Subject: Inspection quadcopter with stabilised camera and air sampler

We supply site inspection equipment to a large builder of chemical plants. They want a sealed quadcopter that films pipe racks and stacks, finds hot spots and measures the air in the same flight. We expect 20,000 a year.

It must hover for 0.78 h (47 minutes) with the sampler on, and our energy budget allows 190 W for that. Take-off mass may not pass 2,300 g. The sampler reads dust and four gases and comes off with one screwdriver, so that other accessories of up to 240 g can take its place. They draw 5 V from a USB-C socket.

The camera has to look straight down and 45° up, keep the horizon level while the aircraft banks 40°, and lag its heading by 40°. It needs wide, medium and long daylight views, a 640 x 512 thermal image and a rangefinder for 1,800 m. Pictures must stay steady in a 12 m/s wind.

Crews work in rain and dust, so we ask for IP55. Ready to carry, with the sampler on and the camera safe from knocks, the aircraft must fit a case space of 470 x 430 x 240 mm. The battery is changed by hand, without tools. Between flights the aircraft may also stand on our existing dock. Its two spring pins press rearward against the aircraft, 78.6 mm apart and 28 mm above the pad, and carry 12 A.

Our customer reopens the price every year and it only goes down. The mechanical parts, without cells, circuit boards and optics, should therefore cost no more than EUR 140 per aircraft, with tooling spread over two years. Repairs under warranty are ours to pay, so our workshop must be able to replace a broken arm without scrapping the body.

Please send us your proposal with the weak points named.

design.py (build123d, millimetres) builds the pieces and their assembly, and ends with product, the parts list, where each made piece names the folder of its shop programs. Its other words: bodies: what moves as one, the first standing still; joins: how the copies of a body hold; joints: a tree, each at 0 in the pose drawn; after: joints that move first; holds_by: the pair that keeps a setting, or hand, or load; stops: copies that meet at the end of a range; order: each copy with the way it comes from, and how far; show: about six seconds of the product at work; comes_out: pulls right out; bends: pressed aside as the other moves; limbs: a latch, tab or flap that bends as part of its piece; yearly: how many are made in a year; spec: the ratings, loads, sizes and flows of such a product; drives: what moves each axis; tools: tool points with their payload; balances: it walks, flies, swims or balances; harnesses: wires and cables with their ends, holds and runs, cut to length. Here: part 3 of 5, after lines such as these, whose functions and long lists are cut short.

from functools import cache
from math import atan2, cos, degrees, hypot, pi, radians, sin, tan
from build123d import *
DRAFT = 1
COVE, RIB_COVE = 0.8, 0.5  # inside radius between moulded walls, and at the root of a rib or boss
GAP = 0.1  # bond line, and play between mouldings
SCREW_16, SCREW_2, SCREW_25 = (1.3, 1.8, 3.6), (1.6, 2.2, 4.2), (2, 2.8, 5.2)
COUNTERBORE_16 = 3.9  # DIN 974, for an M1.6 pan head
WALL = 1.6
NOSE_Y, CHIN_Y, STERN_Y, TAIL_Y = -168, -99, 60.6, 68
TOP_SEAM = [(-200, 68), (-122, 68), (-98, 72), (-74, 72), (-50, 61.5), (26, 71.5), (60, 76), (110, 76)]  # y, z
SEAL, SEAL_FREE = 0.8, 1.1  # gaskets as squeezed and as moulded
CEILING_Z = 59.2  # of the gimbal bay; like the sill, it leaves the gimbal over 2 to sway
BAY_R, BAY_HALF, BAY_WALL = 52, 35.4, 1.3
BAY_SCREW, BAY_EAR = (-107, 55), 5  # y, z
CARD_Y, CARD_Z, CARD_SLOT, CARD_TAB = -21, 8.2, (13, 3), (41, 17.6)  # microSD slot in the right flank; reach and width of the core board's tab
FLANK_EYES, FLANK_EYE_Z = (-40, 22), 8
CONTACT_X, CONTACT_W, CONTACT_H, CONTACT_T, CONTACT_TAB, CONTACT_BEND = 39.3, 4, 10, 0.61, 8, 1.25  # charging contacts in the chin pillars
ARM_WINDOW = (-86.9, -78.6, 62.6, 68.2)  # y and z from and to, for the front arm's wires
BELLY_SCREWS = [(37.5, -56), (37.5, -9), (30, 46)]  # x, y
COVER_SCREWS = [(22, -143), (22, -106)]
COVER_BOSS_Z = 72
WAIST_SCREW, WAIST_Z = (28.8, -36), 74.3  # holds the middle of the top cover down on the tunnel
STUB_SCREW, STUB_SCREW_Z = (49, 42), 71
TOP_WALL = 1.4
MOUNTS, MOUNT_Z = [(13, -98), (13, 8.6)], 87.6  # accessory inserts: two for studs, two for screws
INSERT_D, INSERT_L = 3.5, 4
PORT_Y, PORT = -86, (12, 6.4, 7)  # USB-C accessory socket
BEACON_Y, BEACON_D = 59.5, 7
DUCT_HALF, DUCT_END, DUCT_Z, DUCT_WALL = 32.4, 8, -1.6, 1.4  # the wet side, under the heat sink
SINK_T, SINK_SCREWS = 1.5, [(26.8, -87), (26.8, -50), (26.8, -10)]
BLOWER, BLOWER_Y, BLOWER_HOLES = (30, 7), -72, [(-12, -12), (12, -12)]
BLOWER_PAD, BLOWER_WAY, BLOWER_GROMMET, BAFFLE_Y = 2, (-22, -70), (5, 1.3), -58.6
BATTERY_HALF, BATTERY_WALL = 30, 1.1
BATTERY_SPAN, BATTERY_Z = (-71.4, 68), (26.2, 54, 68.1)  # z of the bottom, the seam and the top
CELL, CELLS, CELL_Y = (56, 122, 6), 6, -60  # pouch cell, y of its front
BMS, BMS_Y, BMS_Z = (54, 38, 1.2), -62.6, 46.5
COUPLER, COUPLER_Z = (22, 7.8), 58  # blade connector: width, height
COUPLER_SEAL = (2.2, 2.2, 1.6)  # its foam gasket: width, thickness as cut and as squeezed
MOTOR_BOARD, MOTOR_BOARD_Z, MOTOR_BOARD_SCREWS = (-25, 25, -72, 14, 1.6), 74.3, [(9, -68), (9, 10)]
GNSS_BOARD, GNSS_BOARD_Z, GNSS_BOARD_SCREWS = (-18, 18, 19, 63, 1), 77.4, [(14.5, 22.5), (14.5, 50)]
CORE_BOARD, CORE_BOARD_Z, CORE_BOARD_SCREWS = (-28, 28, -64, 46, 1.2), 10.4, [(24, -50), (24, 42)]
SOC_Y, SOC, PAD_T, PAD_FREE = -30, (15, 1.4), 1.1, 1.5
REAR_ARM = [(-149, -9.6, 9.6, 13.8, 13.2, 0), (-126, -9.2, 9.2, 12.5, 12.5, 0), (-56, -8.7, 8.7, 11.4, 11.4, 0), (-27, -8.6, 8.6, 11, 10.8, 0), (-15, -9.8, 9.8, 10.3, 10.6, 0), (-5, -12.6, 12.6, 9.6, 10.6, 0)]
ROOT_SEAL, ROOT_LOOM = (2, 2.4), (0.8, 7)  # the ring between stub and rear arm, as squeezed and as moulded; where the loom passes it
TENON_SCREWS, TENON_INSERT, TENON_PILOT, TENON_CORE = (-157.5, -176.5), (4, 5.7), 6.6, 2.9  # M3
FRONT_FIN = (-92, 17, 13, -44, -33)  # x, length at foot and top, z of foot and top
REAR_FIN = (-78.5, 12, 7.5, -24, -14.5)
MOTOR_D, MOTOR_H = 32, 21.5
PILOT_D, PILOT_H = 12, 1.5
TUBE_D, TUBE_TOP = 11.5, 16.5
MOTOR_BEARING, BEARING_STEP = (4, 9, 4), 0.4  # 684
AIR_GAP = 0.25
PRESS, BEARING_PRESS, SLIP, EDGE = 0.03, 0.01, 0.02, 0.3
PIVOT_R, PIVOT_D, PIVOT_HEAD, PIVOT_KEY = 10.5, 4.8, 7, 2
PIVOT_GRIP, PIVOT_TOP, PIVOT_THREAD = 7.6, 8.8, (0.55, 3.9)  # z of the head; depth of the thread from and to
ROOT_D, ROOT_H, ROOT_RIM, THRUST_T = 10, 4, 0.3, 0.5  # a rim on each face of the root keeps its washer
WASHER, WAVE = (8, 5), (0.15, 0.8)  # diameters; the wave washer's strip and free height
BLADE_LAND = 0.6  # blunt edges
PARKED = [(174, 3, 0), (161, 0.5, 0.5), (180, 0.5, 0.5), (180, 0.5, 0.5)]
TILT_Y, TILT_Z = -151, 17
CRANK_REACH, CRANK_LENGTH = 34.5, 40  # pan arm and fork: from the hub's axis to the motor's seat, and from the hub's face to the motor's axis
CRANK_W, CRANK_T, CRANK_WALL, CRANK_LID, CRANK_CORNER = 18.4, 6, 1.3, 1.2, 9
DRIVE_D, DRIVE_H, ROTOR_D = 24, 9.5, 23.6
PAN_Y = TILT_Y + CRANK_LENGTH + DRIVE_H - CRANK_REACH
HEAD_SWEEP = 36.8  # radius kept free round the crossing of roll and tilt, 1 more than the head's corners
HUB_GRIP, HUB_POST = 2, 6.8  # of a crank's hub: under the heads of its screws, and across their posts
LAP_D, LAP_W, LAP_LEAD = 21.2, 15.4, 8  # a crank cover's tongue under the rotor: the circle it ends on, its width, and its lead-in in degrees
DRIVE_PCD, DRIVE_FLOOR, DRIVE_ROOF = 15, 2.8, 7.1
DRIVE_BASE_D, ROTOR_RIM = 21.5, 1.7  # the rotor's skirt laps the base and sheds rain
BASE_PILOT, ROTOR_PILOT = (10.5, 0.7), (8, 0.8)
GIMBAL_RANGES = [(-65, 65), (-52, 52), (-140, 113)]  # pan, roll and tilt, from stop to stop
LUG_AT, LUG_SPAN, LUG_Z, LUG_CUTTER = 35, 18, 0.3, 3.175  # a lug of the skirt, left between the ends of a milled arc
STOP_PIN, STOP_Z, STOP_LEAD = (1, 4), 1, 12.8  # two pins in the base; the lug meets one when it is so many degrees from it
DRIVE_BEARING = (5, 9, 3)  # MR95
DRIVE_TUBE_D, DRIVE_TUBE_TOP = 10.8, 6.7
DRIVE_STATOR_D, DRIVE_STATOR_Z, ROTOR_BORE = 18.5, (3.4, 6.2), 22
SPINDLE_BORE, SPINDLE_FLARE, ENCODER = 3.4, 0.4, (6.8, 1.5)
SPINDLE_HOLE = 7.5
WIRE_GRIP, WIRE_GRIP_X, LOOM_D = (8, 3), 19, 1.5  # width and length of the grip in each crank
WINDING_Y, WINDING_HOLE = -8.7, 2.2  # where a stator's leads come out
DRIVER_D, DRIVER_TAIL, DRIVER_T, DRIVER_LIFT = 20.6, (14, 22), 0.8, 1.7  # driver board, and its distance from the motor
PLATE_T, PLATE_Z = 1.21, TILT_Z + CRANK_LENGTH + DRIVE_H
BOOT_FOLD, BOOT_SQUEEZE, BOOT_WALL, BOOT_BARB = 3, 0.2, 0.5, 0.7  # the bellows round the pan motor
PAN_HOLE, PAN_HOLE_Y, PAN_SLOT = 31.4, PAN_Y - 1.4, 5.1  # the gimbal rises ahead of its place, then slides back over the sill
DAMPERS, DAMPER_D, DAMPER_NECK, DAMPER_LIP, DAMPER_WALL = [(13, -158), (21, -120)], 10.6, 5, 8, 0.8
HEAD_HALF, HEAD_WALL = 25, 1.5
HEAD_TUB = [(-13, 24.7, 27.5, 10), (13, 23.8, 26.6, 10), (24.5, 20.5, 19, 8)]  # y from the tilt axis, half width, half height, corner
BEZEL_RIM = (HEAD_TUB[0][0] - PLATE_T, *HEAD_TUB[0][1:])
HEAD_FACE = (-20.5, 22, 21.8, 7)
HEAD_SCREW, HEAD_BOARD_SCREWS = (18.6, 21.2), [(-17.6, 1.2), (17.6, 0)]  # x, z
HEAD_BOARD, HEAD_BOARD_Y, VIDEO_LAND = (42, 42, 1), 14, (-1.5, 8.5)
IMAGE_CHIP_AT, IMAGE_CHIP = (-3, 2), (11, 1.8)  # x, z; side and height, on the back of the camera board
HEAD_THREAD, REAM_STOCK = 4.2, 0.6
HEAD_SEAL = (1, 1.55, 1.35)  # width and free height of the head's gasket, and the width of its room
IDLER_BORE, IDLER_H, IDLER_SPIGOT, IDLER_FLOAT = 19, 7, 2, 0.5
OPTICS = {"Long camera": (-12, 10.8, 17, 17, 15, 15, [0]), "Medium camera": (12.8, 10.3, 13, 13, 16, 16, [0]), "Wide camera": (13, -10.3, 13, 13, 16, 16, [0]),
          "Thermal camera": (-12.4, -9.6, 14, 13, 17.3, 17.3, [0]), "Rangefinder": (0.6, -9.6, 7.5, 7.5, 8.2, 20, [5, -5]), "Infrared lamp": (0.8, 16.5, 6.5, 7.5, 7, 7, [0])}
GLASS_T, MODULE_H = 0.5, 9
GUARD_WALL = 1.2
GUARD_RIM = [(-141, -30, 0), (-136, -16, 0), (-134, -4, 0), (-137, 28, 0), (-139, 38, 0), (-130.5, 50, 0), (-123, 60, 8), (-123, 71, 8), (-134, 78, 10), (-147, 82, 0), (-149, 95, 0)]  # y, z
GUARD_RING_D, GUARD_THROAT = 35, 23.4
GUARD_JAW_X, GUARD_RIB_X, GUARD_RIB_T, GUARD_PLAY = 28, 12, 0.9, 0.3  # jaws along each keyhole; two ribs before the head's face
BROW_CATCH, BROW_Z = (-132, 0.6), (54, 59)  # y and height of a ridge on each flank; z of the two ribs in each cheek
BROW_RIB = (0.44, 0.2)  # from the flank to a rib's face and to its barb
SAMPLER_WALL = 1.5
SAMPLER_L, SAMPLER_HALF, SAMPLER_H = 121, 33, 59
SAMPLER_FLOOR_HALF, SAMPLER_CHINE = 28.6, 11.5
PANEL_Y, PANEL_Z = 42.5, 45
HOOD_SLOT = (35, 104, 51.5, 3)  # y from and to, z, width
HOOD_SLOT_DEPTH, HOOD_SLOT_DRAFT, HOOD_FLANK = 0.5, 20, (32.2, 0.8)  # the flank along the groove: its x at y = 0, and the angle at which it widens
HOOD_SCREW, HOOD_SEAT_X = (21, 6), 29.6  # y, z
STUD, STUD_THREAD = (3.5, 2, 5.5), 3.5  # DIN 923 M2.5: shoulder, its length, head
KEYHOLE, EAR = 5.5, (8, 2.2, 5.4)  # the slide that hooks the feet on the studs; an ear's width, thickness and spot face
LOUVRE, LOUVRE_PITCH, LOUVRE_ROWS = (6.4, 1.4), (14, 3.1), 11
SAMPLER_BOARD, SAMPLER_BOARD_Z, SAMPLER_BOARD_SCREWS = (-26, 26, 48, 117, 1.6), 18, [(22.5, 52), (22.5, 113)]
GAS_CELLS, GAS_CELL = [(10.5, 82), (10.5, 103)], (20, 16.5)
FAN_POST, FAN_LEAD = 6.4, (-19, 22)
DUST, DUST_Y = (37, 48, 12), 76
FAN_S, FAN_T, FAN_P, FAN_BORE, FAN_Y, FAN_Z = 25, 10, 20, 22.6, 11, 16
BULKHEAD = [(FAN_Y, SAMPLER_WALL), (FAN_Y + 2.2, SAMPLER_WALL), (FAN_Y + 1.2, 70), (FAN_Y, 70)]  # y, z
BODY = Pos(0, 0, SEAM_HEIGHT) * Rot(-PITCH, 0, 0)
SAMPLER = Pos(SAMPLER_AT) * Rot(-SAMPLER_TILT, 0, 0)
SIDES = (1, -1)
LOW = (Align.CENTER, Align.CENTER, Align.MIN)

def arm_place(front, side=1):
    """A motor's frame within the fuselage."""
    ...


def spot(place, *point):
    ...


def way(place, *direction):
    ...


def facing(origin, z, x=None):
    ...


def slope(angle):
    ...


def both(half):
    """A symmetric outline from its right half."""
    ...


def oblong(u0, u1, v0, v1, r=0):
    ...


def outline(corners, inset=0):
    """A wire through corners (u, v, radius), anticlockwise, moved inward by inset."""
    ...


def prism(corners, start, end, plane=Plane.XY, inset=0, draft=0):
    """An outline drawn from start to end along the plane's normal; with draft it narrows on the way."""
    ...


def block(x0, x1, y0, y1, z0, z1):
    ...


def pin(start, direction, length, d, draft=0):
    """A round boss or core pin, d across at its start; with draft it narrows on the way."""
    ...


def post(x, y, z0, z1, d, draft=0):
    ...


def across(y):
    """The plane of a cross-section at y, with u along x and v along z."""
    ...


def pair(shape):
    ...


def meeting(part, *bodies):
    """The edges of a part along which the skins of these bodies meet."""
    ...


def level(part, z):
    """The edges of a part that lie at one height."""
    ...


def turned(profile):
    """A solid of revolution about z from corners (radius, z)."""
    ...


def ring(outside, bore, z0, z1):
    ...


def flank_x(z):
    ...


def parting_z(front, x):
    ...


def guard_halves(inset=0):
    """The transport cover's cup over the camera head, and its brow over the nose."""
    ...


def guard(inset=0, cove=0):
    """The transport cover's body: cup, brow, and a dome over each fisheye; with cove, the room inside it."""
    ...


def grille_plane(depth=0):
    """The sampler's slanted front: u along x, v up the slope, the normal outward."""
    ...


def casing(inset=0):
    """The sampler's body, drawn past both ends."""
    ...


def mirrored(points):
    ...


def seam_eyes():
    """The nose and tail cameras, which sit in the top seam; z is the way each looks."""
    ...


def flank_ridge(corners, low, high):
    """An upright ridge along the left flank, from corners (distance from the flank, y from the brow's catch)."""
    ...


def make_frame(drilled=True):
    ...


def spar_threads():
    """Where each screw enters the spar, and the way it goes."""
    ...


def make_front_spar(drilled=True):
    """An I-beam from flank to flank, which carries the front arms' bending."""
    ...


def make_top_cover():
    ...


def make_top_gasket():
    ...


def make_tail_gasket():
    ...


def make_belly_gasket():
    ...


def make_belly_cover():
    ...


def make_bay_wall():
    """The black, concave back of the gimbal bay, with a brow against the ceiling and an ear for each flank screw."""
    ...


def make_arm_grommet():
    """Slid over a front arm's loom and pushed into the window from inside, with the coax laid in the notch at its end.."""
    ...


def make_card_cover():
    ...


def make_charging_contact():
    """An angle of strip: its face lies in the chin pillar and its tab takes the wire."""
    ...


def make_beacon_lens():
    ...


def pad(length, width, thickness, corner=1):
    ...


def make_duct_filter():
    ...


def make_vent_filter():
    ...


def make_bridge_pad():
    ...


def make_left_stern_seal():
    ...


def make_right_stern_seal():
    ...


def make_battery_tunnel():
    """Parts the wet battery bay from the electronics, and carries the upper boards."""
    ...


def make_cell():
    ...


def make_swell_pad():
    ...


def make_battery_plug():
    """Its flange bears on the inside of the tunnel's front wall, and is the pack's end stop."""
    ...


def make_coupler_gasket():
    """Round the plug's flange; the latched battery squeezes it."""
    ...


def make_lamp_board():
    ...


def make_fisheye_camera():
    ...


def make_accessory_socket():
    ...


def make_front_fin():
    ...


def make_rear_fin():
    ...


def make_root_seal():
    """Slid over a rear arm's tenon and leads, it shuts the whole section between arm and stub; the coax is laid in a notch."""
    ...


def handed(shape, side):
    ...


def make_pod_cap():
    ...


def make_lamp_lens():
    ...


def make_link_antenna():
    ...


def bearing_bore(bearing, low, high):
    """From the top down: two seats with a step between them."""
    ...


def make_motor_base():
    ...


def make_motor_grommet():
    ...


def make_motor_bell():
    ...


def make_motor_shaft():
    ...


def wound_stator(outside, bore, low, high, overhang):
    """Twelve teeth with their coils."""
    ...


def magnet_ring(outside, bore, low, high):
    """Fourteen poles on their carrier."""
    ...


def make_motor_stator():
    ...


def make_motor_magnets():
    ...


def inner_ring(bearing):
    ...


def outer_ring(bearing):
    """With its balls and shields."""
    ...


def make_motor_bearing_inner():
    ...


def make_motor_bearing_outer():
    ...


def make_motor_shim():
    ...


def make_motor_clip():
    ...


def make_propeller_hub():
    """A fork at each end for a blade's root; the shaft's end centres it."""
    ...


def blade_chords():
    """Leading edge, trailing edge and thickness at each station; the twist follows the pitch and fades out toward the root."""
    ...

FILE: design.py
@cache
def blade():
    """The anticlockwise blade, along x from its pivot."""
    sections = []
    for lead, trail, thick in blade_chords():
        land, belly = Vector(0, 0, BLADE_LAND / 2), max(0.08, 0.5 - lead.X / 60)
        faces = [Edge.make_bezier(*(lead + (trail - lead) * u + land * side + Vector(0, 0, side * share * (thick - BLADE_LAND) * v) for u, v in ((0, 0), (0.04, 1.5), (0.5, 1.15), (1, 0))))
                 for side, share in ((1, 1 - belly), (-1, belly))]
        sections.append(Wire([faces[0], Edge.make_line(trail + land, trail - land), faces[1], Edge.make_line(lead - land, lead + land)]))
    with BuildPart() as part:
        face = [(0, ROOT_H / 2), (WASHER[0] / 2 + GAP, ROOT_H / 2), (WASHER[0] / 2 + GAP, ROOT_H / 2 + ROOT_RIM), (ROOT_D / 2 - 0.1, ROOT_H / 2 + ROOT_RIM)]
        add(turned([*((r, -z) for r, z in face), (ROOT_D / 2, -0.6), *reversed(face)]).rotate(Axis.Z, 150))
        add(Solid.make_loft(sections))
        Hole(PIVOT_D / 2 + GAP)
    return part.part


def make_anticlockwise_blade():
    return handed(blade(), 1)


def make_clockwise_blade():
    return handed(blade(), -1)


def make_blade_pin():
    """A shoulder screw, M3, set with thread lock: the shoulder seats on the bell, the head holds the hub down, and the blade turns between."""
    neck, tip = PIVOT_THREAD
    with BuildPart() as part:
        add(turned([(0, -tip), (1.2, -tip), (1.5, 0.3 - tip), (1.5, -neck - 0.1), (1.34, -neck), (1.34, 0), (PIVOT_D / 2 - EDGE, 0), (PIVOT_D / 2, 2 * EDGE), (PIVOT_D / 2, PIVOT_GRIP), (PIVOT_HEAD / 2, PIVOT_GRIP),
                    (PIVOT_HEAD / 2, PIVOT_TOP - 0.2), (PIVOT_HEAD / 2 - 0.2, PIVOT_TOP), (0, PIVOT_TOP)]))
        with BuildSketch(Plane.XY.offset(PIVOT_TOP)):
            RegularPolygon(PIVOT_KEY / 2, 6, major_radius=False)
        extrude(amount=-PIVOT_KEY, mode=Mode.SUBTRACT)
    return part.part


def make_thrust_washer():
    return ring(*WASHER, 0, THRUST_T)


def make_wave_washer():
    """Three waves, at its free height."""
    (outside, bore), (strip, free) = WASHER, WAVE
    rims = [Edge.make_spline([Vector(d / 2, 0, (free - strip) * cos(pi * k / 8) ** 2).rotate(Axis.Z, 15 * k) for k in range(24)], periodic=True) for d in (outside, bore)]
    with BuildPart() as washer:
        add(Solid.extrude(Face.make_surface_from_curves(*rims), (0, 0, strip)))
    return washer.part


# ---------------------------------------------------------------- gimbal
def drive_screws():
    return [(place.position.X, place.position.Y) for place in PolarLocations(DRIVE_PCD / 2, 3, 60).local_locations]


def stop_places(n):
    """The two stop pins of gimbal motor n in its base's frame; each lies along z, with its outer end on z = 0."""
    rest = LUG_AT + Vector(1, 0).get_signed_angle(way(DRIVES[n].inverse() * DRIVE_ROTORS[n], 1, 0, 0), Vector(0, 0, 1))
    return [Rot(0, 0, rest + end + lead) * facing((ROTOR_D / 2, 0, STOP_Z), (-1, 0, 0)) for end, lead in zip(GIMBAL_RANGES[n], (-STOP_LEAD, STOP_LEAD))]


def make_drive_base():
    """The fixed half of a gimbal motor; its seat lies on z = 0. It is drilled for the stop pins of all three axes."""
    r, tube, pilot, low = DRIVE_BASE_D / 2, (DRIVE_TUBE_D - SLIP) / 2, (BASE_PILOT[0] - SLIP) / 2, -BASE_PILOT[1]
    with BuildPart() as base:
        add(turned([(pilot - 0.2, low), (pilot, low + 0.2), (pilot, 0), (r, 0), (r, DRIVE_FLOOR), (tube + 0.8, DRIVE_FLOOR), (tube + 0.8, DRIVE_STATOR_Z[0]), (tube, DRIVE_STATOR_Z[0]),
                    (tube, DRIVE_TUBE_TOP - 0.2), (tube - 0.2, DRIVE_TUBE_TOP), *bearing_bore(DRIVE_BEARING, low, DRIVE_TUBE_TOP)]))
        with Locations(*drive_screws()):
            Hole(0.8)  # M1.6
        with Locations((0, WINDING_Y)):
            Hole(WINDING_HOLE / 2)
        add([place * post(0, 0, 0, STOP_PIN[1], STOP_PIN[0]) for n in range(3) for place in stop_places(n)], mode=Mode.SUBTRACT)
    return base.part


def make_stop_pin():
    with BuildPart() as part:
        Cylinder(STOP_PIN[0] / 2, STOP_PIN[1], align=LOW)
        chamfer(part.edges().filter_by(GeomType.CIRCLE), 0.1)
    return part.part


def skirt_arc():
    """The path of the cutter that shortens a rotor's skirt all round but for its stop lug."""
    return Edge.make_circle((ROTOR_D + ROTOR_BORE) / 4, start_angle=LUG_SPAN, end_angle=360 - LUG_SPAN).rotate(Axis.Z, LUG_AT)


def make_drive_rotor():
    r, bore, hole, pilot, top = ROTOR_D / 2, (ROTOR_BORE + SLIP) / 2, DRIVE_BEARING[0] / 2, (ROTOR_PILOT[0] - SLIP) / 2, DRIVE_H + ROTOR_PILOT[1]
    with BuildPart() as rotor:
        add(turned([(bore + 0.2, LUG_Z), (r, LUG_Z), (r, DRIVE_H - EDGE), (r - EDGE, DRIVE_H), (pilot, DRIVE_H), (pilot, top - 0.2), (pilot - 0.2, top), (hole + 0.75, top), (hole + 0.75, DRIVE_H),
                    (hole, DRIVE_H), (hole, DRIVE_ROOF), (bore, DRIVE_ROOF), (bore, LUG_Z + 0.2)]))
        with BuildSketch():
            SlotArc(skirt_arc(), LUG_CUTTER)
        extrude(amount=ROTOR_RIM, both=True, mode=Mode.SUBTRACT)
        with Locations(*drive_screws()):
            Hole(0.8)  # M1.6
    return rotor.part


def make_drive_spindle():
    """Hollow, and flared at both ends for the wires."""
    r, bore, end, flare = DRIVE_BEARING[0] / 2, SPINDLE_BORE / 2, -BASE_PILOT[1] - ENCODER[1], SPINDLE_FLARE
    with BuildPart() as spindle:
        add(turned([(bore + flare, end), (r - 0.2, end), (r, end + 0.2), (r, DRIVE_TUBE_TOP), (r + 0.45, DRIVE_TUBE_TOP), (r + 0.45, DRIVE_ROOF), (r + PRESS / 2, DRIVE_ROOF),
                    (r + PRESS / 2, DRIVE_H - 0.2), (r - 0.2, DRIVE_H), (bore + flare, DRIVE_H), (bore, DRIVE_H - 2 * flare), (bore, end + 2 * flare)]))
    return spindle.part


def make_drive_stator():
    return wound_stator(DRIVE_STATOR_D, DRIVE_TUBE_D, *DRIVE_STATOR_Z, 0.3)


def make_drive_magnets():
    return magnet_ring(ROTOR_BORE, DRIVE_STATOR_D + 2 * AIR_GAP, DRIVE_STATOR_Z[0], DRIVE_H - DRIVE_FLOOR)


def make_drive_bearing_inner():
    return inner_ring(DRIVE_BEARING)


def make_drive_bearing_outer():
    return outer_ring(DRIVE_BEARING)


def make_encoder_magnet():
    """Bonded on the spindle under preload, it also keeps the bearings together."""
    return ring(ENCODER[0], DRIVE_BEARING[0] + SLIP, -BASE_PILOT[1] - ENCODER[1], -BASE_PILOT[1])


def make_driver_board():
    width, length = DRIVER_TAIL
    with BuildPart() as part:
        with BuildSketch():
            Circle(DRIVER_D / 2)
            Rectangle(length, width, align=(Align.MIN, Align.CENTER))
            Circle(SPINDLE_HOLE / 2, mode=Mode.SUBTRACT)
            with Locations(*drive_screws()):
                Circle(SCREW_16[1] / 2, mode=Mode.SUBTRACT)
            with Locations((0, 2 - WINDING_Y)):
                SlotCenterToCenter(4, WINDING_HOLE, rotation=90, mode=Mode.SUBTRACT)
        extrude(amount=DRIVER_T)
    return part.part


def make_board_spacer():
    return ring(3.6, SCREW_16[1], 0, DRIVER_LIFT - PLATE_T)


# A crank's hub face lies on y = 0 about the y axis; its leg stands at +x. On the seat and on the hub, z is the motor's.
CRANK_SEAT = facing((CRANK_REACH, -CRANK_LENGTH, 0), (-1, 0, 0), (0, 1, 0))
CRANK_HUB = facing((0, 0, 0), (0, -1, 0), (1, 0, 0))
CRANK_GRIP = facing((WIRE_GRIP_X, (CRANK_WALL - CRANK_T) / 2 - CRANK_LID, 0), (1, 0, 0), (0, 0, -1))


def strap(inner, outer, half, flare, start=0):
    """A section swept from the hub round the corner to the seat: from inner to outer, measured from the crank's inside face."""
    back = -CRANK_T - CRANK_LID
    with BuildPart() as part:
        with BuildLine() as path:
            FilletPolyline((start, back), (CRANK_REACH - CRANK_CORNER, back), (CRANK_REACH, back - CRANK_CORNER), (CRANK_REACH, -CRANK_LENGTH), radius=4)
        with BuildSketch(Plane.YZ.offset(start)):
            wide = half + (outer - inner) * slope(flare)
            Polygon((back + inner, -half), (back + outer, -wide), (back + outer, wide), (back + inner, half), align=None)
        sweep(path=path.line)
    return part.part


def head_sweep(grow=0):
    """The ball in which the camera head rolls and tilts, in the pan arm's frame."""
    return Pos(TILT_Y - PAN_Y, -CRANK_LENGTH) * Solid.make_sphere(HEAD_SWEEP + grow)

def crank(sides, drilled, dished=False):
    """A channel with a cup for the driver board at each end, and a hub with three posts for the rotor that carries it. A dished hub lets the head pass under it."""
    depth = CRANK_T + CRANK_LID
    hub = CRANK_HUB * post(0, 0, depth, 0, DRIVE_D + 0.3, 1.5)
    def each(*shapes):
        return [s for shape in shapes for s in pair(shape)[:sides]]
    with BuildPart() as part:
        add(hub)
        add(each(strap(0, CRANK_T, CRANK_W / 2, -1.5), CRANK_SEAT * post(0, 0, 0, -CRANK_T, DRIVE_D + 0.3, 1.5)))
        add(CRANK_HUB * post(0, 0, depth - CRANK_WALL, -1, DRIVE_D - 3.2, -2), mode=Mode.SUBTRACT)
        add(each(strap(CRANK_WALL, depth + 1, CRANK_W / 2 - 1.6, 2.5), CRANK_SEAT * post(0, 0, -CRANK_WALL, -depth, DRIVER_D + 0.5, -2.5)), mode=Mode.SUBTRACT)
        add([CRANK_HUB * post(x, y, 0, depth - 1, HUB_POST, -2.5) for x, y in drive_screws()])
        add([CRANK_SEAT * post(x, y, -1, -DRIVER_LIFT, 4) for x, y in drive_screws()])
        if dished:
            add(hub & head_sweep(CRANK_WALL))
            add(head_sweep(), mode=Mode.SUBTRACT)
        add([CRANK_HUB * post(x, y, HUB_GRIP, depth + 1, COUNTERBORE_16, -3) for x, y in drive_screws()], mode=Mode.SUBTRACT)
        if drilled:
            add([hole for x, y in drive_screws() for hole in (CRANK_HUB * post(x, y, -1, depth, SCREW_16[1]), CRANK_SEAT * post(x, y, 1, -3, SCREW_16[1]))], mode=Mode.SUBTRACT)
            add([*each(CRANK_SEAT * post(0, 0, 1, -3, SPINDLE_HOLE)), CRANK_SEAT * post(0, 0, 1, -3, BASE_PILOT[0]), CRANK_SEAT * post(0, WINDING_Y, 1, -3, WINDING_HOLE)], mode=Mode.SUBTRACT)
    return part.part


def make_pan_arm(drilled=True):
    return crank(1, drilled, dished=True)


def make_fork(drilled=True):
    return crank(2, drilled)


def cover_lead_in():
    """The slope of a cover's tongue, which leaves a bond line under the rotor's rim."""
    return CRANK_HUB * post(0, 0, 0, CRANK_LID, DRIVE_D + 0.2, 90 - LAP_LEAD)


def make_crank_cover():
    """Its tongue fills the hub's mouth and laps the rotor, so the bead that bonds it runs all round and keeps rain out of the channel."""
    with BuildPart() as cover:
        add(strap(CRANK_T, CRANK_T + CRANK_LID, CRANK_W / 2 - 0.15, -8, 5))
        add(CRANK_SEAT * post(0, 0, -CRANK_T, -CRANK_T - CRANK_LID, DRIVE_D, 25))
        add(CRANK_HUB * post(0, 0, -1, 3, DRIVE_D + 0.2), mode=Mode.SUBTRACT)
        add(CRANK_HUB * prism(oblong(0, DRIVE_D / 2 + 1, -LAP_W / 2, LAP_W / 2), CRANK_LID, 0, draft=-3))
        add([CRANK_HUB * post(0, 0, -1, 3, LAP_D), cover_lead_in()], mode=Mode.SUBTRACT)
        add(CRANK_HUB * post(DRIVE_PCD / 2, 0, 0, 3, HUB_POST + 2 * GAP, -2.5), mode=Mode.SUBTRACT)  # a post stands in the fork's right mouth
    return cover.part


def make_wire_grip():
    """Fills a crank's channel from floor to cover; the loom is pressed in through its slit."""
    (width, length), depth = WIRE_GRIP, CRANK_T - CRANK_WALL
    with BuildPart() as part:
        with BuildSketch():
            RectangleRounded(width, depth, 0.6)
            Circle(LOOM_D / 2, mode=Mode.SUBTRACT)
            Rectangle(LOOM_D / 2, depth, align=(Align.CENTER, Align.MIN), mode=Mode.SUBTRACT)
        extrude(amount=length / 2, both=True)
    return part.part


def plate_outline():
    (fx, fy), (rx, ry) = [(x, y - PAN_Y) for x, y in DAMPERS]
    return both([(fx + 5.5, fy - 5, 4.5), (17, 3, 8), (rx + 5, ry - 4, 4), (rx + 5, ry + 5, 4.5)])


def plate_holes():
    return [(0, 0, BASE_PILOT[0] + GAP / 2), (WINDING_Y, 0, WINDING_HOLE), *((x, y - PAN_Y, DAMPER_NECK) for x, y in mirrored(DAMPERS)), *((y, x, SCREW_16[1]) for x, y in drive_screws())]


def make_damper_plate():
    """About the pan axis; the pan motor hangs under it."""
    with BuildPart() as plate:
        with BuildSketch():
            add(Face(outline(plate_outline())))
            for x, y, d in plate_holes():
                with Locations((x, y)):
                    Circle(d / 2, mode=Mode.SUBTRACT)
        extrude(amount=PLATE_T)
    return plate.part


def make_gimbal_seal():
    """A bellows of one fold, far softer than the dampers; it buttons into the bay's ceiling and its lip presses on the damper plate."""
    r, tall = PAN_HOLE / 2, PLATE_Z - CEILING_Z - WALL + BOOT_SQUEEZE
    with BuildPart() as seal:
        with BuildSketch(Plane.XZ):
            with Locations((r + BOOT_FOLD - tall, tall / 2)):
                SlotOverall(2 * tall, tall)
                offset(amount=-BOOT_WALL, mode=Mode.SUBTRACT)
            Polygon((0, -WALL - BOOT_WALL), (r, -WALL - BOOT_WALL), (r + BOOT_BARB, -WALL - 0.3), (r + BOOT_BARB, -WALL), (r, -WALL), (r, BOOT_WALL), (0, BOOT_WALL), align=None)
            Rectangle(2 * (r - BOOT_WALL), 3 * tall, mode=Mode.SUBTRACT)
        revolve(axis=Axis.Z)
    return seal.part


def make_damper():
    """A thin-walled bulb, shut at the top, that buttons into the bay's ceiling and into the plate; z = 0 lies on the ceiling."""
    gap, neck, lip = PLATE_Z - CEILING_Z - WALL, DAMPER_NECK / 2, DAMPER_LIP / 2
    bore, seat, top = neck - 1, neck + 0.4, gap + PLATE_T
    with BuildPart() as damper:
        with BuildSketch(Plane.XZ):
            with BuildLine():
                Polyline((seat, gap), (neck, gap), (neck, top), (lip, top), (lip - 0.6, top + 1.2), (0, top + 1.2), (0, top), (bore, top), (bore, gap - DAMPER_WALL), (seat - 0.1, gap - DAMPER_WALL))
                ThreePointArc((seat - 0.1, gap - DAMPER_WALL), (DAMPER_D / 2 - DAMPER_WALL, gap / 2), (seat - 0.1, DAMPER_WALL))
                Polyline((seat - 0.1, DAMPER_WALL), (bore, DAMPER_WALL), (bore, -WALL - 0.8), (lip - 0.3, -WALL - 0.8), (lip, -WALL), (neck, -WALL), (neck, 0), (seat, 0))
                ThreePointArc((seat, 0), (DAMPER_D / 2, gap / 2), (seat, gap))
            make_face()
        revolve(axis=Axis.Z)
    return damper.part


def head_body(rows, inset=0):
    """From the head's seam to its closed end."""
    out = 1 if rows[-1][0] > rows[0][0] else -1
    shifts = [-0.2 * bool(inset), *[-0.3 * inset] * (len(rows) - 2), -inset]
    sides = [1 + 0.25 * (len(rows) == 2), *[1] * (len(rows) - 2), 0.6]
    return Solid.make_loft([across(y + out * shift) * outline(oblong(-half, half, -high, high, r), inset * side) for (y, half, high, r), shift, side in zip(rows, shifts, sides)], True)


def head_screws():
    return [(sx * HEAD_SCREW[0], sz * HEAD_SCREW[1]) for sx in SIDES for sz in SIDES]


def head_threads():
    return [*((x, HEAD_TUB[0][0], z) for x, z in head_screws()), *((x, HEAD_BOARD_Y + HEAD_BOARD[2], z) for x, z in HEAD_BOARD_SCREWS)]


HEAD_SEAT = facing((HEAD_HALF, 0, 0), (-1, 0, 0), (0, 1, 0))


def head_pedestal(end, inset=0):
    """Leads the image processor's heat from its pad into the housing's back, and is cored from outside.."""
    (x, z), half = IMAGE_CHIP_AT, IMAGE_CHIP[0] / 2
    top = HEAD_BOARD_Y + HEAD_BOARD[2] + IMAGE_CHIP[1] + PAD_T
    return prism(oblong(x - half, x + half, z - half, z + half, 2), -top - inset, -end, Plane.XZ, inset, -3)


def make_head_pad():
    return pad(IMAGE_CHIP[0], IMAGE_CHIP[0], PAD_FREE)


def make_head_housing(drilled=True):
    seam, back, stock = HEAD_TUB[0][0], HEAD_TUB[-1][0], 0 if drilled else REAM_STOCK
    with BuildPart() as inner:
        corner = prism(oblong(HEAD_SCREW[0] - 2.2, 40, HEAD_SCREW[1] - 2.2, 40, 2.2), -seam, -back, Plane.XZ, draft=-1)
        add(pair(corner) + pair(corner.mirror(Plane.XY)))
        add([pin((x, HEAD_BOARD_Y + HEAD_BOARD[2], z), (0, 1, 0), 12, 4, -2) for x, z in HEAD_BOARD_SCREWS])
        add(head_body(HEAD_TUB, HEAD_WALL / 2), mode=Mode.INTERSECT)
    with BuildPart() as housing:
        add(head_body(HEAD_TUB))
        add(pair(HEAD_SEAT * post(0, 0, 0, 1.5, ROTOR_D - 0.6, -10)))
        add(head_body(HEAD_TUB, HEAD_WALL), mode=Mode.SUBTRACT)
        add([inner.part, head_pedestal(back - HEAD_WALL / 2)])
        add(head_pedestal(back + 1, HEAD_WALL), mode=Mode.SUBTRACT)
        add(HEAD_SEAT * post(0, 0, 1.8, 2 * HEAD_HALF + 1, IDLER_BORE - stock), mode=Mode.SUBTRACT)  # the idler's bore lets the driver reach the rotor's screws
        add(HEAD_SEAT * post(0, 0, -1, 3, ROTOR_PILOT[0] - stock), mode=Mode.SUBTRACT)  # both are reamed in line
        if drilled:
            add([HEAD_SEAT * post(x, y, -1, 3, SCREW_16[1]) for x, y in drive_screws()], mode=Mode.SUBTRACT)
            add([pin(start, (0, 1, 0), depth, d) for start in head_threads() for depth, d in ((HEAD_THREAD, 1.6), (HEAD_THREAD + 1, 1.25))], mode=Mode.SUBTRACT)  # M1.6
    return housing.part


def lenses():
    """x, z, barrel and window of each lens."""
    return [(x, z + lift, barrel, window) for x, z, barrel, window, _, _, lifts in OPTICS.values() for lift in lifts]


def make_head_bezel(drilled=True):
    rows = [BEZEL_RIM, HEAD_FACE]
    seam, face = rows[0][0], rows[1][0]
    with BuildPart() as bezel:
        add(head_body(rows) - head_body(rows, HEAD_WALL))
        add(pin((x, seam, z), (0, -1, 0), 8, COUNTERBORE_16 + 2.2, -2) & head_body(rows, HEAD_WALL / 2) for x, z in head_screws())
        add([pin((x, seam - 1.6, z), (0, -1, 0), 8, COUNTERBORE_16, -3) for x, z in head_screws()], mode=Mode.SUBTRACT)
        if drilled:
            add([pin((x, seam + 1, z), (0, -1, 0), 6, SCREW_16[1]) for x, z in head_screws()], mode=Mode.SUBTRACT)
        add([hole for x, z, _, d in lenses() for hole in (pin((x, face - 1, z), (0, 1, 0), 1 + GLASS_T, d + GAP), pin((x, face, z), (0, 1, 0), 3, d - 1.4))], mode=Mode.SUBTRACT)
    return bezel.part


def carrier_holes():
    return [*((x, z, barrel + 2 * GAP) for x, z, barrel, _ in lenses()), *((x, z, SCREW_16[1]) for x, z in head_screws())]


def make_head_gasket():
    """Round the lens carrier, which limits its squeeze between the rims of housing and bezel.."""
    (_, half, high, corner), (width, free, _) = BEZEL_RIM, HEAD_SEAL
    with BuildPart() as gasket:
        with BuildSketch():
            RectangleRounded(2 * half, 2 * high, corner)
            offset(amount=width - HEAD_SEAL[2])
            offset(amount=-width, mode=Mode.SUBTRACT)
        extrude(amount=free / 2, both=True)
    return gasket.part


def make_lens_carrier():
    """Clamped between the screw bosses of housing and bezel."""
    half, high, corner = (size - HEAD_SEAL[2] for size in BEZEL_RIM[1:])
    with BuildPart() as carrier:
        with BuildSketch():
            RectangleRounded(2 * half, 2 * high, corner)
            for x, z, d in carrier_holes():
                with Locations((x, z)):
                    Circle(d / 2, mode=Mode.SUBTRACT)
        extrude(amount=PLATE_T)
    return carrier.part


def make_idler_housing():
    """Closes the head's right side and holds the idler bearing; z = 0 lies on the head."""
    r, spigot, seat, floor = ROTOR_D / 2, (IDLER_BORE - 2 * SLIP) / 2, (DRIVE_BEARING[1] - BEARING_PRESS) / 2, IDLER_H - DRIVE_BEARING[2]
    with BuildPart() as housing:
        add(turned([(0, IDLER_SPIGOT), (spigot - 1.2, IDLER_SPIGOT), (spigot - 1.2, -IDLER_SPIGOT), (spigot - EDGE, -IDLER_SPIGOT), (spigot, EDGE - IDLER_SPIGOT), (spigot, 0), (r, 0), (r, IDLER_H - EDGE), (r - EDGE, IDLER_H),
                    (seat + 0.2, IDLER_H), (seat, IDLER_H - 0.2), (seat, floor), (seat - 0.5, floor), (seat - 0.5, floor - 1), (0, floor - 1)]))
    return housing.part


def make_idler_pin():
    """Pressed through the fork's right leg; z = 0 lies on the leg's inside. The journal slides in the floating bearing, so the press puts no force on its balls."""
    seat, r, shoulder = (SPINDLE_HOLE + PRESS) / 2, (DRIVE_BEARING[0] - SLIP) / 2, DRIVE_H - IDLER_H - IDLER_FLOAT
    tip = shoulder + DRIVE_BEARING[2] + 2 * IDLER_FLOAT
    with BuildPart() as part:
        add(turned([(0, -CRANK_WALL - 1.2), (5.4, -CRANK_WALL - 1.2), (5.4, -CRANK_WALL), (seat, -CRANK_WALL), (seat, 0.4), (r + 0.45, 1.2), (r + 0.45, shoulder), (r, shoulder), (r, tip - EDGE), (r - EDGE, tip), (0, tip)]))
    return part.part


def make_camera_board():
    """Its corners are cut to pass the housing's screw bosses."""
    x, y, cut = HEAD_BOARD[0] / 2, HEAD_BOARD[1] / 2, 6.5
    with BuildPart() as part:
        with BuildSketch():
            add(Face(outline(both([(x - cut, -y, 0), (x, cut - y, 0), (x, y - cut, 0), (x - cut, y, 0)]))))
            with Locations(*HEAD_BOARD_SCREWS):
                Circle(SCREW_16[1] / 2, mode=Mode.SUBTRACT)
        extrude(amount=HEAD_BOARD[2])
    return part.part


def optic(name):
    """A body that stands on the camera board, and lens barrels that end just behind their windows."""
    _, _, barrel, window, width, high, lifts = OPTICS[name]
    r, mouth, length = barrel / 2, min(barrel, window) / 2 - 0.9, HEAD_BOARD_Y - HEAD_FACE[0] - HEAD_WALL - 0.3
    with BuildPart() as module:
        add(pad(width, high, MODULE_H))
        with Locations(*((0, lift) for lift in lifts)):
            add(turned([(0, MODULE_H), (r - 1.2, MODULE_H), (r, MODULE_H + 1.2), (r, length), (mouth, length), (mouth * 0.55, length - 2), (0, length - 1.4)]))
    return module.part


def make_long_camera():
    return optic("Long camera")


def make_medium_camera():
    return optic("Medium camera")


def make_wide_camera():
    return optic("Wide camera")


def make_thermal_camera():
    return optic("Thermal camera")


def make_rangefinder():
    return optic("Rangefinder")


def make_infrared_lamp():
    return optic("Infrared lamp")


def window(name):
    with BuildPart() as glass:
        Cylinder(OPTICS[name][3] / 2, GLASS_T, align=LOW)
    return glass.part


def make_large_window():
    return window("Long camera")


def make_camera_window():
    return window("Wide camera")


def make_thermal_window():
    return window("Thermal camera")


def make_small_window():
    return window("Rangefinder")


def guard_keyhole():
    """Snaps over the tilt motor and the idler housing."""
    r, throat = ROTOR_D / 2 + 0.3, GUARD_THROAT / 2
    return pin((-50, TILT_Y, TILT_Z), (1, 0, 0), 100, 2 * r) + prism([(TILT_Y + y, TILT_Z + z, 0) for y, z in ((0, -throat), (7, -throat), (30, -throat - 2), (30, throat + 2), (7, throat), (0, throat))], -50, 50, Plane.YZ)


def brow_ribs():
    """In the cover's left cheek; each presses on the flank's ridge, and ends in a barb that snaps in behind it."""
    face, tip = BROW_RIB
    return [flank_ridge([(1.9, -30), (1.9, 4), (tip, 0.8), (tip, GAP - tip), (face, GAP - face), (GAP, -30)], z, z + GUARD_RIB_T) for z in BROW_Z]


def make_transport_cover():
    throat, room = GUARD_THROAT / 2, guard(GUARD_WALL, GUARD_WALL / 2)
    with BuildPart() as inner:
        add([rib for left in brow_ribs() for rib in pair(left)])
        add(pair(prism(oblong(GUARD_RIB_X - GUARD_RIB_T / 2, GUARD_RIB_X + GUARD_RIB_T / 2, -30, TILT_Z + 25), GUARD_PLAY - TILT_Y - HEAD_FACE[0], 190, Plane.XZ, draft=-0.5)))  # they keep the head from tilting
        for z in (TILT_Z + throat, TILT_Z - throat - 1.5):
            add(pair(prism(oblong(GUARD_JAW_X, 40, z, z + 1.5), -TILT_Y - 9, 180, Plane.XZ, draft=-0.5)))
        add(guard(GUARD_WALL / 2), mode=Mode.INTERSECT)
    with BuildPart() as cover:
        add(guard())
        add(pair(pin((CRANK_REACH - 0.9, TILT_Y, TILT_Z), (-1, 0, 0), 7, GUARD_RING_D - 4, -30)))  # raised ring round the keyhole
        add(room, mode=Mode.SUBTRACT)
        add(inner.part)
        add(prism([(-200, -30, 0), *GUARD_RIM, (-200, 95, 0)], -60, 60, Plane.YZ), mode=Mode.INTERSECT)
        fillet(meeting(cover, *guard_halves()), COVE)
        fillet([edge for edge in meeting(cover, inner.part, room) if edge.length > 2], RIB_COVE)
        add(guard_keyhole(), mode=Mode.SUBTRACT)
    return cover.part


# ---------------------------------------------------------------- air sampler
def tray_zone(grow=0):
    """The part of the sampler's skin that belongs to the base: floor, side panels and back."""
    return prism(oblong(-SAMPLER_FLOOR_HALF + 2 - grow, SAMPLER_FLOOR_HALF - 2 + grow, -40, 140), -9, SAMPLER_WALL + 2) + panels(grow)


def air_outlets():
    """In the sampler's back."""
    return [prism(oblong(-16, 16, z - 1, z + 1, 0.8), 4 - SAMPLER_L, -SAMPLER_L - 1, Plane.XZ) for z in (30, 35, 40)]


def panels(grow=0):
    return prism([(PANEL_Y - grow, -9, 0), (140, -9, 0), (140, PANEL_Z + grow, 0), (PANEL_Y + 1 - grow, PANEL_Z + grow, 0)], -50, 50, Plane.YZ)


def hood_slot():
    """A shallow, closed groove along the flank."""
    y0, y1, z, width = HOOD_SLOT
    flank = Plane.YZ.offset(HOOD_FLANK[0]).rotated((0, 0, -HOOD_FLANK[1]))
    return prism(oblong(y0, y1, z - width / 2, z + width / 2, 1.2), -SAMPLER_WALL, SAMPLER_WALL, flank, SAMPLER_WALL * slope(HOOD_SLOT_DRAFT), -HOOD_SLOT_DRAFT) - casing(HOOD_SLOT_DEPTH)


def make_sampler_hood():
    with BuildPart() as hood:
        add(casing())
        add(casing(SAMPLER_WALL), mode=Mode.SUBTRACT)
        add(pair(hood_slot()), mode=Mode.SUBTRACT)
        add(block(-50, 50, -30, SAMPLER_L, 0, 90), mode=Mode.INTERSECT)
        split(bisect_by=grille_plane(), keep=Keep.BOTTOM)
        add(tray_zone(GAP), mode=Mode.SUBTRACT)
        add([pin((-50, *HOOD_SCREW), (1, 0, 0), 100, SCREW_16[1]), *pair(pin((HOOD_SEAT_X, *HOOD_SCREW), (1, 0, 0), 5, 3.4))], mode=Mode.SUBTRACT)
    return hood.part


def sampler_feet():
    """Over each insert of the top cover, in the sampler's frame: two feet with keyholes, then two ears behind its back."""
    return [SAMPLER.inverse() * Pos(x, y, MOUNT_Z) for x, y in mirrored(MOUNTS)]


def foot_slot(width, low, high, draft=0):
    return prism(oblong(-width / 2, width / 2, -width / 2, KEYHOLE + width / 2, width / 2 - 0.05), low, high, draft=draft)


def fan_screws():
    return mirrored([(FAN_P / 2, FAN_Z + FAN_P / 2)])


def bulkhead():
    """The fan's wall, which makes it draw through the grille."""
    return prism([(y, z, 0) for y, z in BULKHEAD], -40, 40, Plane.YZ)


def bulkhead_foot():
    """Rounds both its roots, as far out as the floor is flat."""
    (front, z), (back, _), *top = BULKHEAD
    half = SAMPLER_FLOOR_HALF - 2.6
    section = [(front, z, COVE), (front - 1, z, 0), (front - 1, z / 2, 0), (back + 1, z / 2, 0), (back + 1, z, 0), (back, z, COVE), *((*corner, 0) for corner in top)]
    return prism(section, -half, half, Plane.YZ).split(Plane.XY.offset(z + 2 * COVE), Keep.BOTTOM)


def bulkhead_holes():
    """For the air, the fan's lead and its two screws."""
    return [pin((x, FAN_Y - 1, z), (0, 1, 0), FAN_POST + 1, d) for x, z, d in ((0, FAN_Z, FAN_BORE - 1.6), (*FAN_LEAD, 4.5), *((x, z, SCREW_25[0]) for x, z in fan_screws()))]


def make_sampler_base():
    w = SAMPLER_WALL
    with BuildPart() as inner:  # what lies inside the hood
        add(block(-40, 40, -10, SAMPLER_L - 0.1, 0, w))
        add(prism(oblong(-40, 40, SAMPLER_L - 2.3, SAMPLER_L - 0.1), w, 70, draft=0.5))
        add(pair(prism(oblong(SAMPLER_FLOOR_HALF - 4, 40, HOOD_SCREW[0] - 2.2, HOOD_SCREW[0] + 2.2), w, HOOD_SCREW[1] + 2.4, draft=DRAFT)))
        add([bulkhead() & casing(w + 3 * GAP), bulkhead_foot()])
        add(casing(w + GAP / 2), mode=Mode.INTERSECT)
        split(bisect_by=grille_plane(w), keep=Keep.BOTTOM)
    with BuildPart() as room:
        add(casing(w) & prism(oblong(-50, 50, PANEL_Y - 2, SAMPLER_L - 2.3), w, PANEL_Z + 2, draft=-0.5))
        upright = room.faces().sort_by(Axis.Y)[-1].edges().filter_by_position(Axis.Z, w + 1, PANEL_Z)
        fillet(level(room, w).sort_by(Axis.Y)[1:] + upright, COVE)
    with BuildPart() as base:
        add(casing() & block(-50, 50, PANEL_Y, SAMPLER_L, 0, PANEL_Z + 1))
        add(room.part, mode=Mode.SUBTRACT)
        add(tray_zone(), mode=Mode.INTERSECT)
        add(inner.part)
        add([place * foot_slot(STUD[2] + 3.2, 0, w - 0.7 - place.position.Z, -4) for place in sampler_feet()[:2]])
        add([place * prism(both([(EAR[0] / 2 + 1, -7.6, 0), (EAR[0] / 2 - 0.5, EAR[0] / 2, 3)]), 0, 4) & block(-50, 50, 0, 140, -1, place.position.Z + EAR[1] + 0.3) for place in sampler_feet()[2:]])
        add([post(x, y, SAMPLER_BOARD_Z, w - 0.2, SCREW_2[2], -0.7) for x, y in mirrored(SAMPLER_BOARD_SCREWS)])
        add([prism(oblong(x - 2.8, x + 2.8, FAN_Y + 0.4, FAN_Y + FAN_POST, 0.6), w - 0.2, z + 2.7, draft=0.5) for x, z in fan_screws()])
        add([*(place * hole for place in sampler_feet()[:2] for hole in (foot_slot(STUD[0] + GAP, -1, 3), post(0, KEYHOLE, -1, 3, STUD[2] + 0.3), foot_slot(STUD[2] + 0.6, STUD[1], 12, -4))),
             *(place * post(0, 0, z, 4, d) for place in sampler_feet()[2:] for z, d in ((-1, SCREW_25[1]), (EAR[1], EAR[2]))),
             *(post(x, y, SAMPLER_BOARD_Z + 1, SAMPLER_BOARD_Z - 7, SCREW_2[0]) for x, y in mirrored(SAMPLER_BOARD_SCREWS)),
             *bulkhead_holes(),
             *pair(pin((20, *HOOD_SCREW), (1, 0, 0), 12, SCREW_16[0])),
             Pos(0, spot(SAMPLER.inverse(), 0, PORT_Y, MOUNT_Z).Y) * prism(oblong(-7.5, 7.5, -5, 5 + KEYHOLE, 3), -1, w + 1),  # for the plug
             *air_outlets()], mode=Mode.SUBTRACT)
    return base.part


def make_sampler_grille():
    """Drawn on its own face, which looks along +z."""
    flat = grille_plane().location.inverse()
    rim = (flat * casing(SAMPLER_WALL + GAP) & Plane.XY.offset(-0.2)).face()
    with BuildPart() as grille:
        add(flat * (casing(SAMPLER_WALL + GAP / 2) & block(-50, 50, -30, 20, 0, 90)))
        add(Solid.extrude(Pos(0, 0, 0.2 - SAMPLER_WALL) * rim, (0, 0, SAMPLER_WALL + 0.3)), mode=Mode.INTERSECT)
        add(prism([(-25, 2.6, 1), (25, 2.6, 1), (27, 39.4, 7), (-27, 39.4, 7)], -0.1, 1), mode=Mode.SUBTRACT)  # sunk field
        with BuildSketch():
            for row in range(LOUVRE_ROWS):
                count = 3 if row % 2 or row == LOUVRE_ROWS - 1 else 4
                with Locations((0, 6 + row * LOUVRE_PITCH[1])), GridLocations(LOUVRE_PITCH[0], 0, count - (row == LOUVRE_ROWS - 1), 1):
                    SlotOverall(*LOUVRE)
        extrude(amount=-3, mode=Mode.SUBTRACT)
    return grille.part


def make_gas_sensor():
    d, tall = GAS_CELL
    with BuildPart() as cell:
        add(turned([(0, 0), (d / 2, 0), (d / 2, tall - 0.6), (d / 2 - 0.6, tall), (6.5, tall), (6.5, tall - 0.6), (0, tall - 0.6)]))
    return cell.part


def make_dust_sensor():
    with BuildPart() as sensor:
        add(pad(*DUST))
        add([block(x0, x1, -DUST[1] / 2, 3 - DUST[1] / 2, 3, 9) for x0, x1 in ((-16, -9), (2, 16))], mode=Mode.SUBTRACT)  # air in and out
    return sensor.part


def make_sampler_fan():
    with BuildPart() as fan:
        add(pad(FAN_S, FAN_S, FAN_T, 2))
        Hole(FAN_BORE / 2)
        Cylinder(7, FAN_T - 0.5, align=LOW)
        with PolarLocations(9, 3, 90):
            Box(6, 2, 1.8, align=LOW)
        with Locations((0, 0, 6)), PolarLocations(8.6, 7):
            Box(4.2, 6, 0.6, rotation=(45, 0, 0))
        with GridLocations(FAN_P, FAN_P, 2, 2):
            Hole(SCREW_25[1] / 2)
    return fan.part


# ---------------------------------------------------------------- fasteners
def screw(d, length, head, tall, key=0, point=0.12):
    """With a hexagon socket for that key, or else a cross recess."""
    with BuildPart() as part:
        add(turned([(0, -length), (d / 2 - min(point, 0.4) * d, -length), (d / 2, point * d - length), (d / 2, 0), (head / 2, 0), (head / 2, tall), (0, tall)]))
        fillet(part.edges().filter_by(GeomType.CIRCLE).sort_by(Axis.Z)[-1], 0.45 * tall)
        with BuildSketch(Plane.XY.offset(tall)):
            if key:
                RegularPolygon(key / 2, 6, major_radius=False)
            else:
                Rectangle(0.52 * head, 0.22 * d)
                Rectangle(0.22 * d, 0.52 * head)
        extrude(amount=-0.55 * tall, mode=Mode.SUBTRACT)
    return part.part


def tapping(d, length):
    return screw(d, length, 1.9 * d, 0.83 * d, point=0.8)


def pan_head(d, length):
    return screw(d, length, 2 * d, 0.8 * d)


def make_shell_screw():
    return tapping(2, 8)


def make_root_screw():
    return tapping(2, 10)


def make_short_screw():
    return tapping(2, 6)


def make_tenon_screw():
    return screw(3, 8, 5.7, 1.65, key=2)


def make_fan_screw():
    return tapping(2.5, 16)


def make_cap_screw():
    return tapping(1.6, 5)


def make_motor_screw():
    return screw(3, 6, 5.7, 1.65, key=2)


def make_drive_screw():
    return pan_head(1.6, 5)


def make_hub_screw():
    return pan_head(1.6, 4)


def make_bezel_screw():
    return pan_head(1.6, 6)


def make_head_screw():
    return pan_head(1.6, 4)


def make_spar_screw():
    return pan_head(2, 5)


def make_blower_screw():
    return pan_head(2, 10)


def make_sampler_screw():
    return pan_head(2.5, 6)


def make_sampler_stud():
    """DIN 923; its shoulder stands on z = 0."""
    shoulder, length, head = STUD
    with BuildPart() as stud:
        add(turned([(0, -STUD_THREAD), (1, -STUD_THREAD), (1.25, EDGE - STUD_THREAD), (1.25, 0), (shoulder / 2, 0), (shoulder / 2, length), (head / 2, length), (head / 2, length + 1.3), (head / 2 - 0.2, length + 1.5), (0, length + 1.5)]))
        add(block(-head, head, -0.3, 0.3, length + 0.7, length + 2), mode=Mode.SUBTRACT)
    return stud.part


def make_tenon_insert():
    return ring(TENON_INSERT[0], 3, -TENON_INSERT[1], 0)


def make_insert():
    return ring(INSERT_D, 2.5, -INSERT_L, 0)


# ---------------------------------------------------------------- where everything sits
FLIP = Rot(180, 0, 0)
ARMS = [BODY * arm_place(front, side) for front in (True, False) for side in SIDES]
FINS_AT = [FRONT_FIN, FRONT_FIN, REAR_FIN, REAR_FIN]
ROTORS = [place * Rot(0, 0, turn - 90) for place, (turn, _, _) in zip(ARMS, PARKED)]
PIVOTS = [place * Pos(side * PIVOT_R, 0, MOTOR_H) * Rot(0, 0, 90 - side * spread) for place, (_, *spreads) in zip(ROTORS, PARKED) for side, spread in zip(SIDES, spreads)]
MOTOR_SEATS = [place * Pos(0, 0, z) for place in ARMS for z in (-PILOT_H, TUBE_TOP - MOTOR_BEARING[2])]
HEAD = BODY * Pos(0, TILT_Y, TILT_Z)
FORK = HEAD * Pos(0, CRANK_LENGTH, 0)
PAN_ARM = BODY * facing((0, PAN_Y, TILT_Z + CRANK_LENGTH), (1, 0, 0), (0, 1, 0))
DRIVES = [PAN_ARM * CRANK_HUB * Pos(0, 0, -DRIVE_H), PAN_ARM * CRANK_SEAT, FORK * CRANK_SEAT]  # pan, roll, tilt
DRIVE_ROTORS = [DRIVES[0], FORK * CRANK_HUB * Pos(0, 0, -DRIVE_H) * Rot(0, 0, 120), DRIVES[2]]
STOP_PINS = [DRIVES[n] * place for n in range(3) for place in stop_places(n)]
IDLER = HEAD * facing((-HEAD_HALF, 0, 0), (-1, 0, 0))
DRIVE_SEATS = [place * Pos(0, 0, z) for place in DRIVES for z in (-BASE_PILOT[1], DRIVE_TUBE_TOP - DRIVE_BEARING[2])] + [IDLER * Pos(0, 0, IDLER_H - DRIVE_BEARING[2])]
LENSES = {name: HEAD * across(HEAD_BOARD_Y).location * Pos(x, z) for name, (x, z, *_) in OPTICS.items()}
PANES = {name: place * Pos(0, 0, HEAD_BOARD_Y - HEAD_FACE[0] - GLASS_T) for name, place in LENSES.items()}
EYES = [*(BODY * place * Pos(0, 0, 0.2) for place in seam_eyes()),
        *(BODY * facing((side * (flank_x(FLANK_EYE_Z) - 0.6), y, FLANK_EYE_Z), (side, 0, 0), (0, 0, 1)) for y in FLANK_EYES for side in SIDES)]
VENT_RISE = Vector(0, TOP_SEAM[5][0] - TOP_SEAM[4][0], TOP_SEAM[5][1] - TOP_SEAM[4][1])
VENTS = [BODY * Pos(side * (flank_x(64) - WALL), -8, 64) * Rot(0, side * DRAFT, 0) * facing((0, 0, 0), (-side, 0, 0), VENT_RISE) for side in SIDES]
CELL_Z = [BATTERY_Z[0] + BATTERY_WALL + (k + 0.5) * CELL[2] for k in range(CELLS)]
BMS_AT = BODY * across(BMS_Y).location * Pos(0, BMS_Z)
MOTOR_BOARD_AT = BODY * Pos(0, 0, MOTOR_BOARD_Z)
CORE_BOARD_AT = BODY * Pos(0, 0, CORE_BOARD_Z) * Rot(0, 180, 0)
GNSS_BOARD_AT = BODY * Pos(0, 0, GNSS_BOARD_Z) * Rot(0, 180, 0)
BLOWER_AT = BODY * Pos(0, BLOWER_Y, DUCT_Z + SEAL - BLOWER_PAD)
BLOWER_GROMMET_AT = BODY * Pos(*BLOWER_WAY, DUCT_Z + SEAL + SINK_T)
WINDOWS = [BODY * Pos(side * (flank_x(sum(ARM_WINDOW[2:]) / 2) - WALL), sum(ARM_WINDOW[:2]) / 2, sum(ARM_WINDOW[2:]) / 2) * Rot(0, side * DRAFT, 0) * facing((0, 0, 0), (-side, 0, 0), (0, 1, 0)) for side in SIDES]
ROOTS = [place * facing((x, 0, parting_z(False, x)), (side, 0, 0), (0, side, 0)) for place, side in zip(ARMS[2:], SIDES) for x in [REAR_ARM[0][0] - ROOT_SEAL[0] / 2]]
PACK = BODY * SAMPLER

if __name__ == "__main__":
    front_fin, rear_fin, pod_cap, lamp_lens, lamp_board, link_antenna = make_front_fin(), make_rear_fin(), make_pod_cap(), make_lamp_lens(), make_lamp_board(), make_link_antenna()
    motor_base, motor_bell, motor_shaft, motor_stator, motor_magnets = make_motor_base(), make_motor_bell(), make_motor_shaft(), make_motor_stator(), make_motor_magnets()

    motor_inner, motor_outer, motor_shim, motor_clip = make_motor_bearing_inner(), make_motor_bearing_outer(), make_motor_shim(), make_motor_clip()
    hub, blade_pin, thrust_washer, wave_washer = make_propeller_hub(), make_blade_pin(), make_thrust_washer(), make_wave_washer()
    anticlockwise_blade, clockwise_blade = make_anticlockwise_blade(), make_clockwise_blade()
    drive_base, drive_rotor, drive_spindle, drive_stator, drive_magnets = make_drive_base(), make_drive_rotor(), make_drive_spindle(), make_drive_stator(), make_drive_magnets()
    drive_inner, drive_outer, encoder_magnet, driver_board = make_drive_bearing_inner(), make_drive_bearing_outer(), make_encoder_magnet(), make_driver_board()
    crank_cover, wire_grip, damper, board_spacer, camera_window, small_window = make_crank_cover(), make_wire_grip(), make_damper(), make_board_spacer(), make_camera_window(), make_small_window()
    fisheye, contact, duct_filter, vent_filter, cell, gas_sensor = make_fisheye_camera(), make_charging_contact(), make_duct_filter(), make_vent_filter(), make_cell(), make_gas_sensor()
    shell_screw, root_screw, short_screw, tenon_screw = make_shell_screw(), make_root_screw(), make_short_screw(), make_tenon_screw()
    fan_screw, cap_screw, motor_screw, drive_screw, hub_screw, bezel_screw = make_fan_screw(), make_cap_screw(), make_motor_screw(), make_drive_screw(), make_hub_screw(), make_bezel_screw()
    head_screw, spar_screw, blower_screw, sampler_screw, insert = make_head_screw(), make_spar_screw(), make_blower_screw(), make_sampler_screw(), make_insert()
    arm_grommet, motor_grommet, root_seal, tenon_insert, sampler_stud = make_arm_grommet(), make_motor_grommet(), make_root_seal(), make_tenon_insert(), make_sampler_stud()
    bridge_pad, swell_pad, stop_pin = make_bridge_pad(), make_swell_pad(), make_stop_pin()
    assembly = Compound(children=[
        BODY * make_frame(),  # Frame-1
        BODY * make_front_spar(),  # Front spar-1
        *[BODY * facing(start - along * WALL, -along) * spar_screw for start, along in spar_threads()],  # Spar screw
        BODY * make_top_cover(),  # Top cover-1
        BODY * make_belly_cover(),  # Belly cover-1
        BODY * make_top_gasket(),  # Top gasket-1
        BODY * make_tail_gasket(),  # Tail gasket-1
        BODY * make_belly_gasket(),  # Belly gasket-1
        BODY * make_bay_wall(),  # Bay wall-1
        BODY * make_battery_tunnel(),  # Battery tunnel-1
        BODY * make_left_stern_seal(),  # Left stern seal-1
        BODY * make_right_stern_seal(),  # Right stern seal-1
        BODY * make_battery_plug(),  # Battery plug-1
        BODY * facing((0, BATTERY_SPAN[0] - COUPLER_SEAL[2], COUPLER_Z), (0, 1, 0), (1, 0, 0)) * make_coupler_gasket(),  # Coupler gasket-1
        BODY * Pos(0, BEACON_Y, 84) * make_beacon_lens(),  # Beacon lens-1
        BODY * Pos(0, PORT_Y, MOUNT_Z) * make_accessory_socket(),  # Accessory socket-1
        *[BODY * Pos(side * CONTACT_X, CHIN_Y + 0.7 - CONTACT_T, 0) * contact for side in SIDES],  # Charging contact
        *[place * fisheye for place in EYES],  # Fisheye camera
        *[place * arm_grommet for place in WINDOWS],  # Arm grommet
        BODY * facing((-flank_x(CARD_Z), CARD_Y, CARD_Z), (-1, 0, flank_x(0) - flank_x(1)), (0, 1, 0)) * make_card_cover(),  # Card cover-1
        *[place * vent_filter for place in VENTS],  # Vent filter
        *[BODY * Pos(x, y, MOUNT_Z) * insert for x, y in mirrored(MOUNTS)],  # Insert
        *[BODY * Pos(x, y, COVER_BOSS_Z + TOP_WALL) * shell_screw for x, y in mirrored(COVER_SCREWS)],  # Cover screw
        *[BODY * Pos(x, y, WAIST_Z + TOP_WALL) * short_screw for x, y in mirrored([WAIST_SCREW])],  # Waist screw
        *[BODY * Pos(x, y, STUB_SCREW_Z) * FLIP * short_screw for x, y in mirrored([STUB_SCREW])],  # Stub screw
        *[BODY * Pos(x, y, -WALL) * FLIP * shell_screw for x, y in mirrored(BELLY_SCREWS)],  # Belly screw
        *[BODY * facing((side * (BAY_HALF + 1.2), *BAY_SCREW), (side, 0, 0)) * short_screw for side in SIDES],  # Bay screw
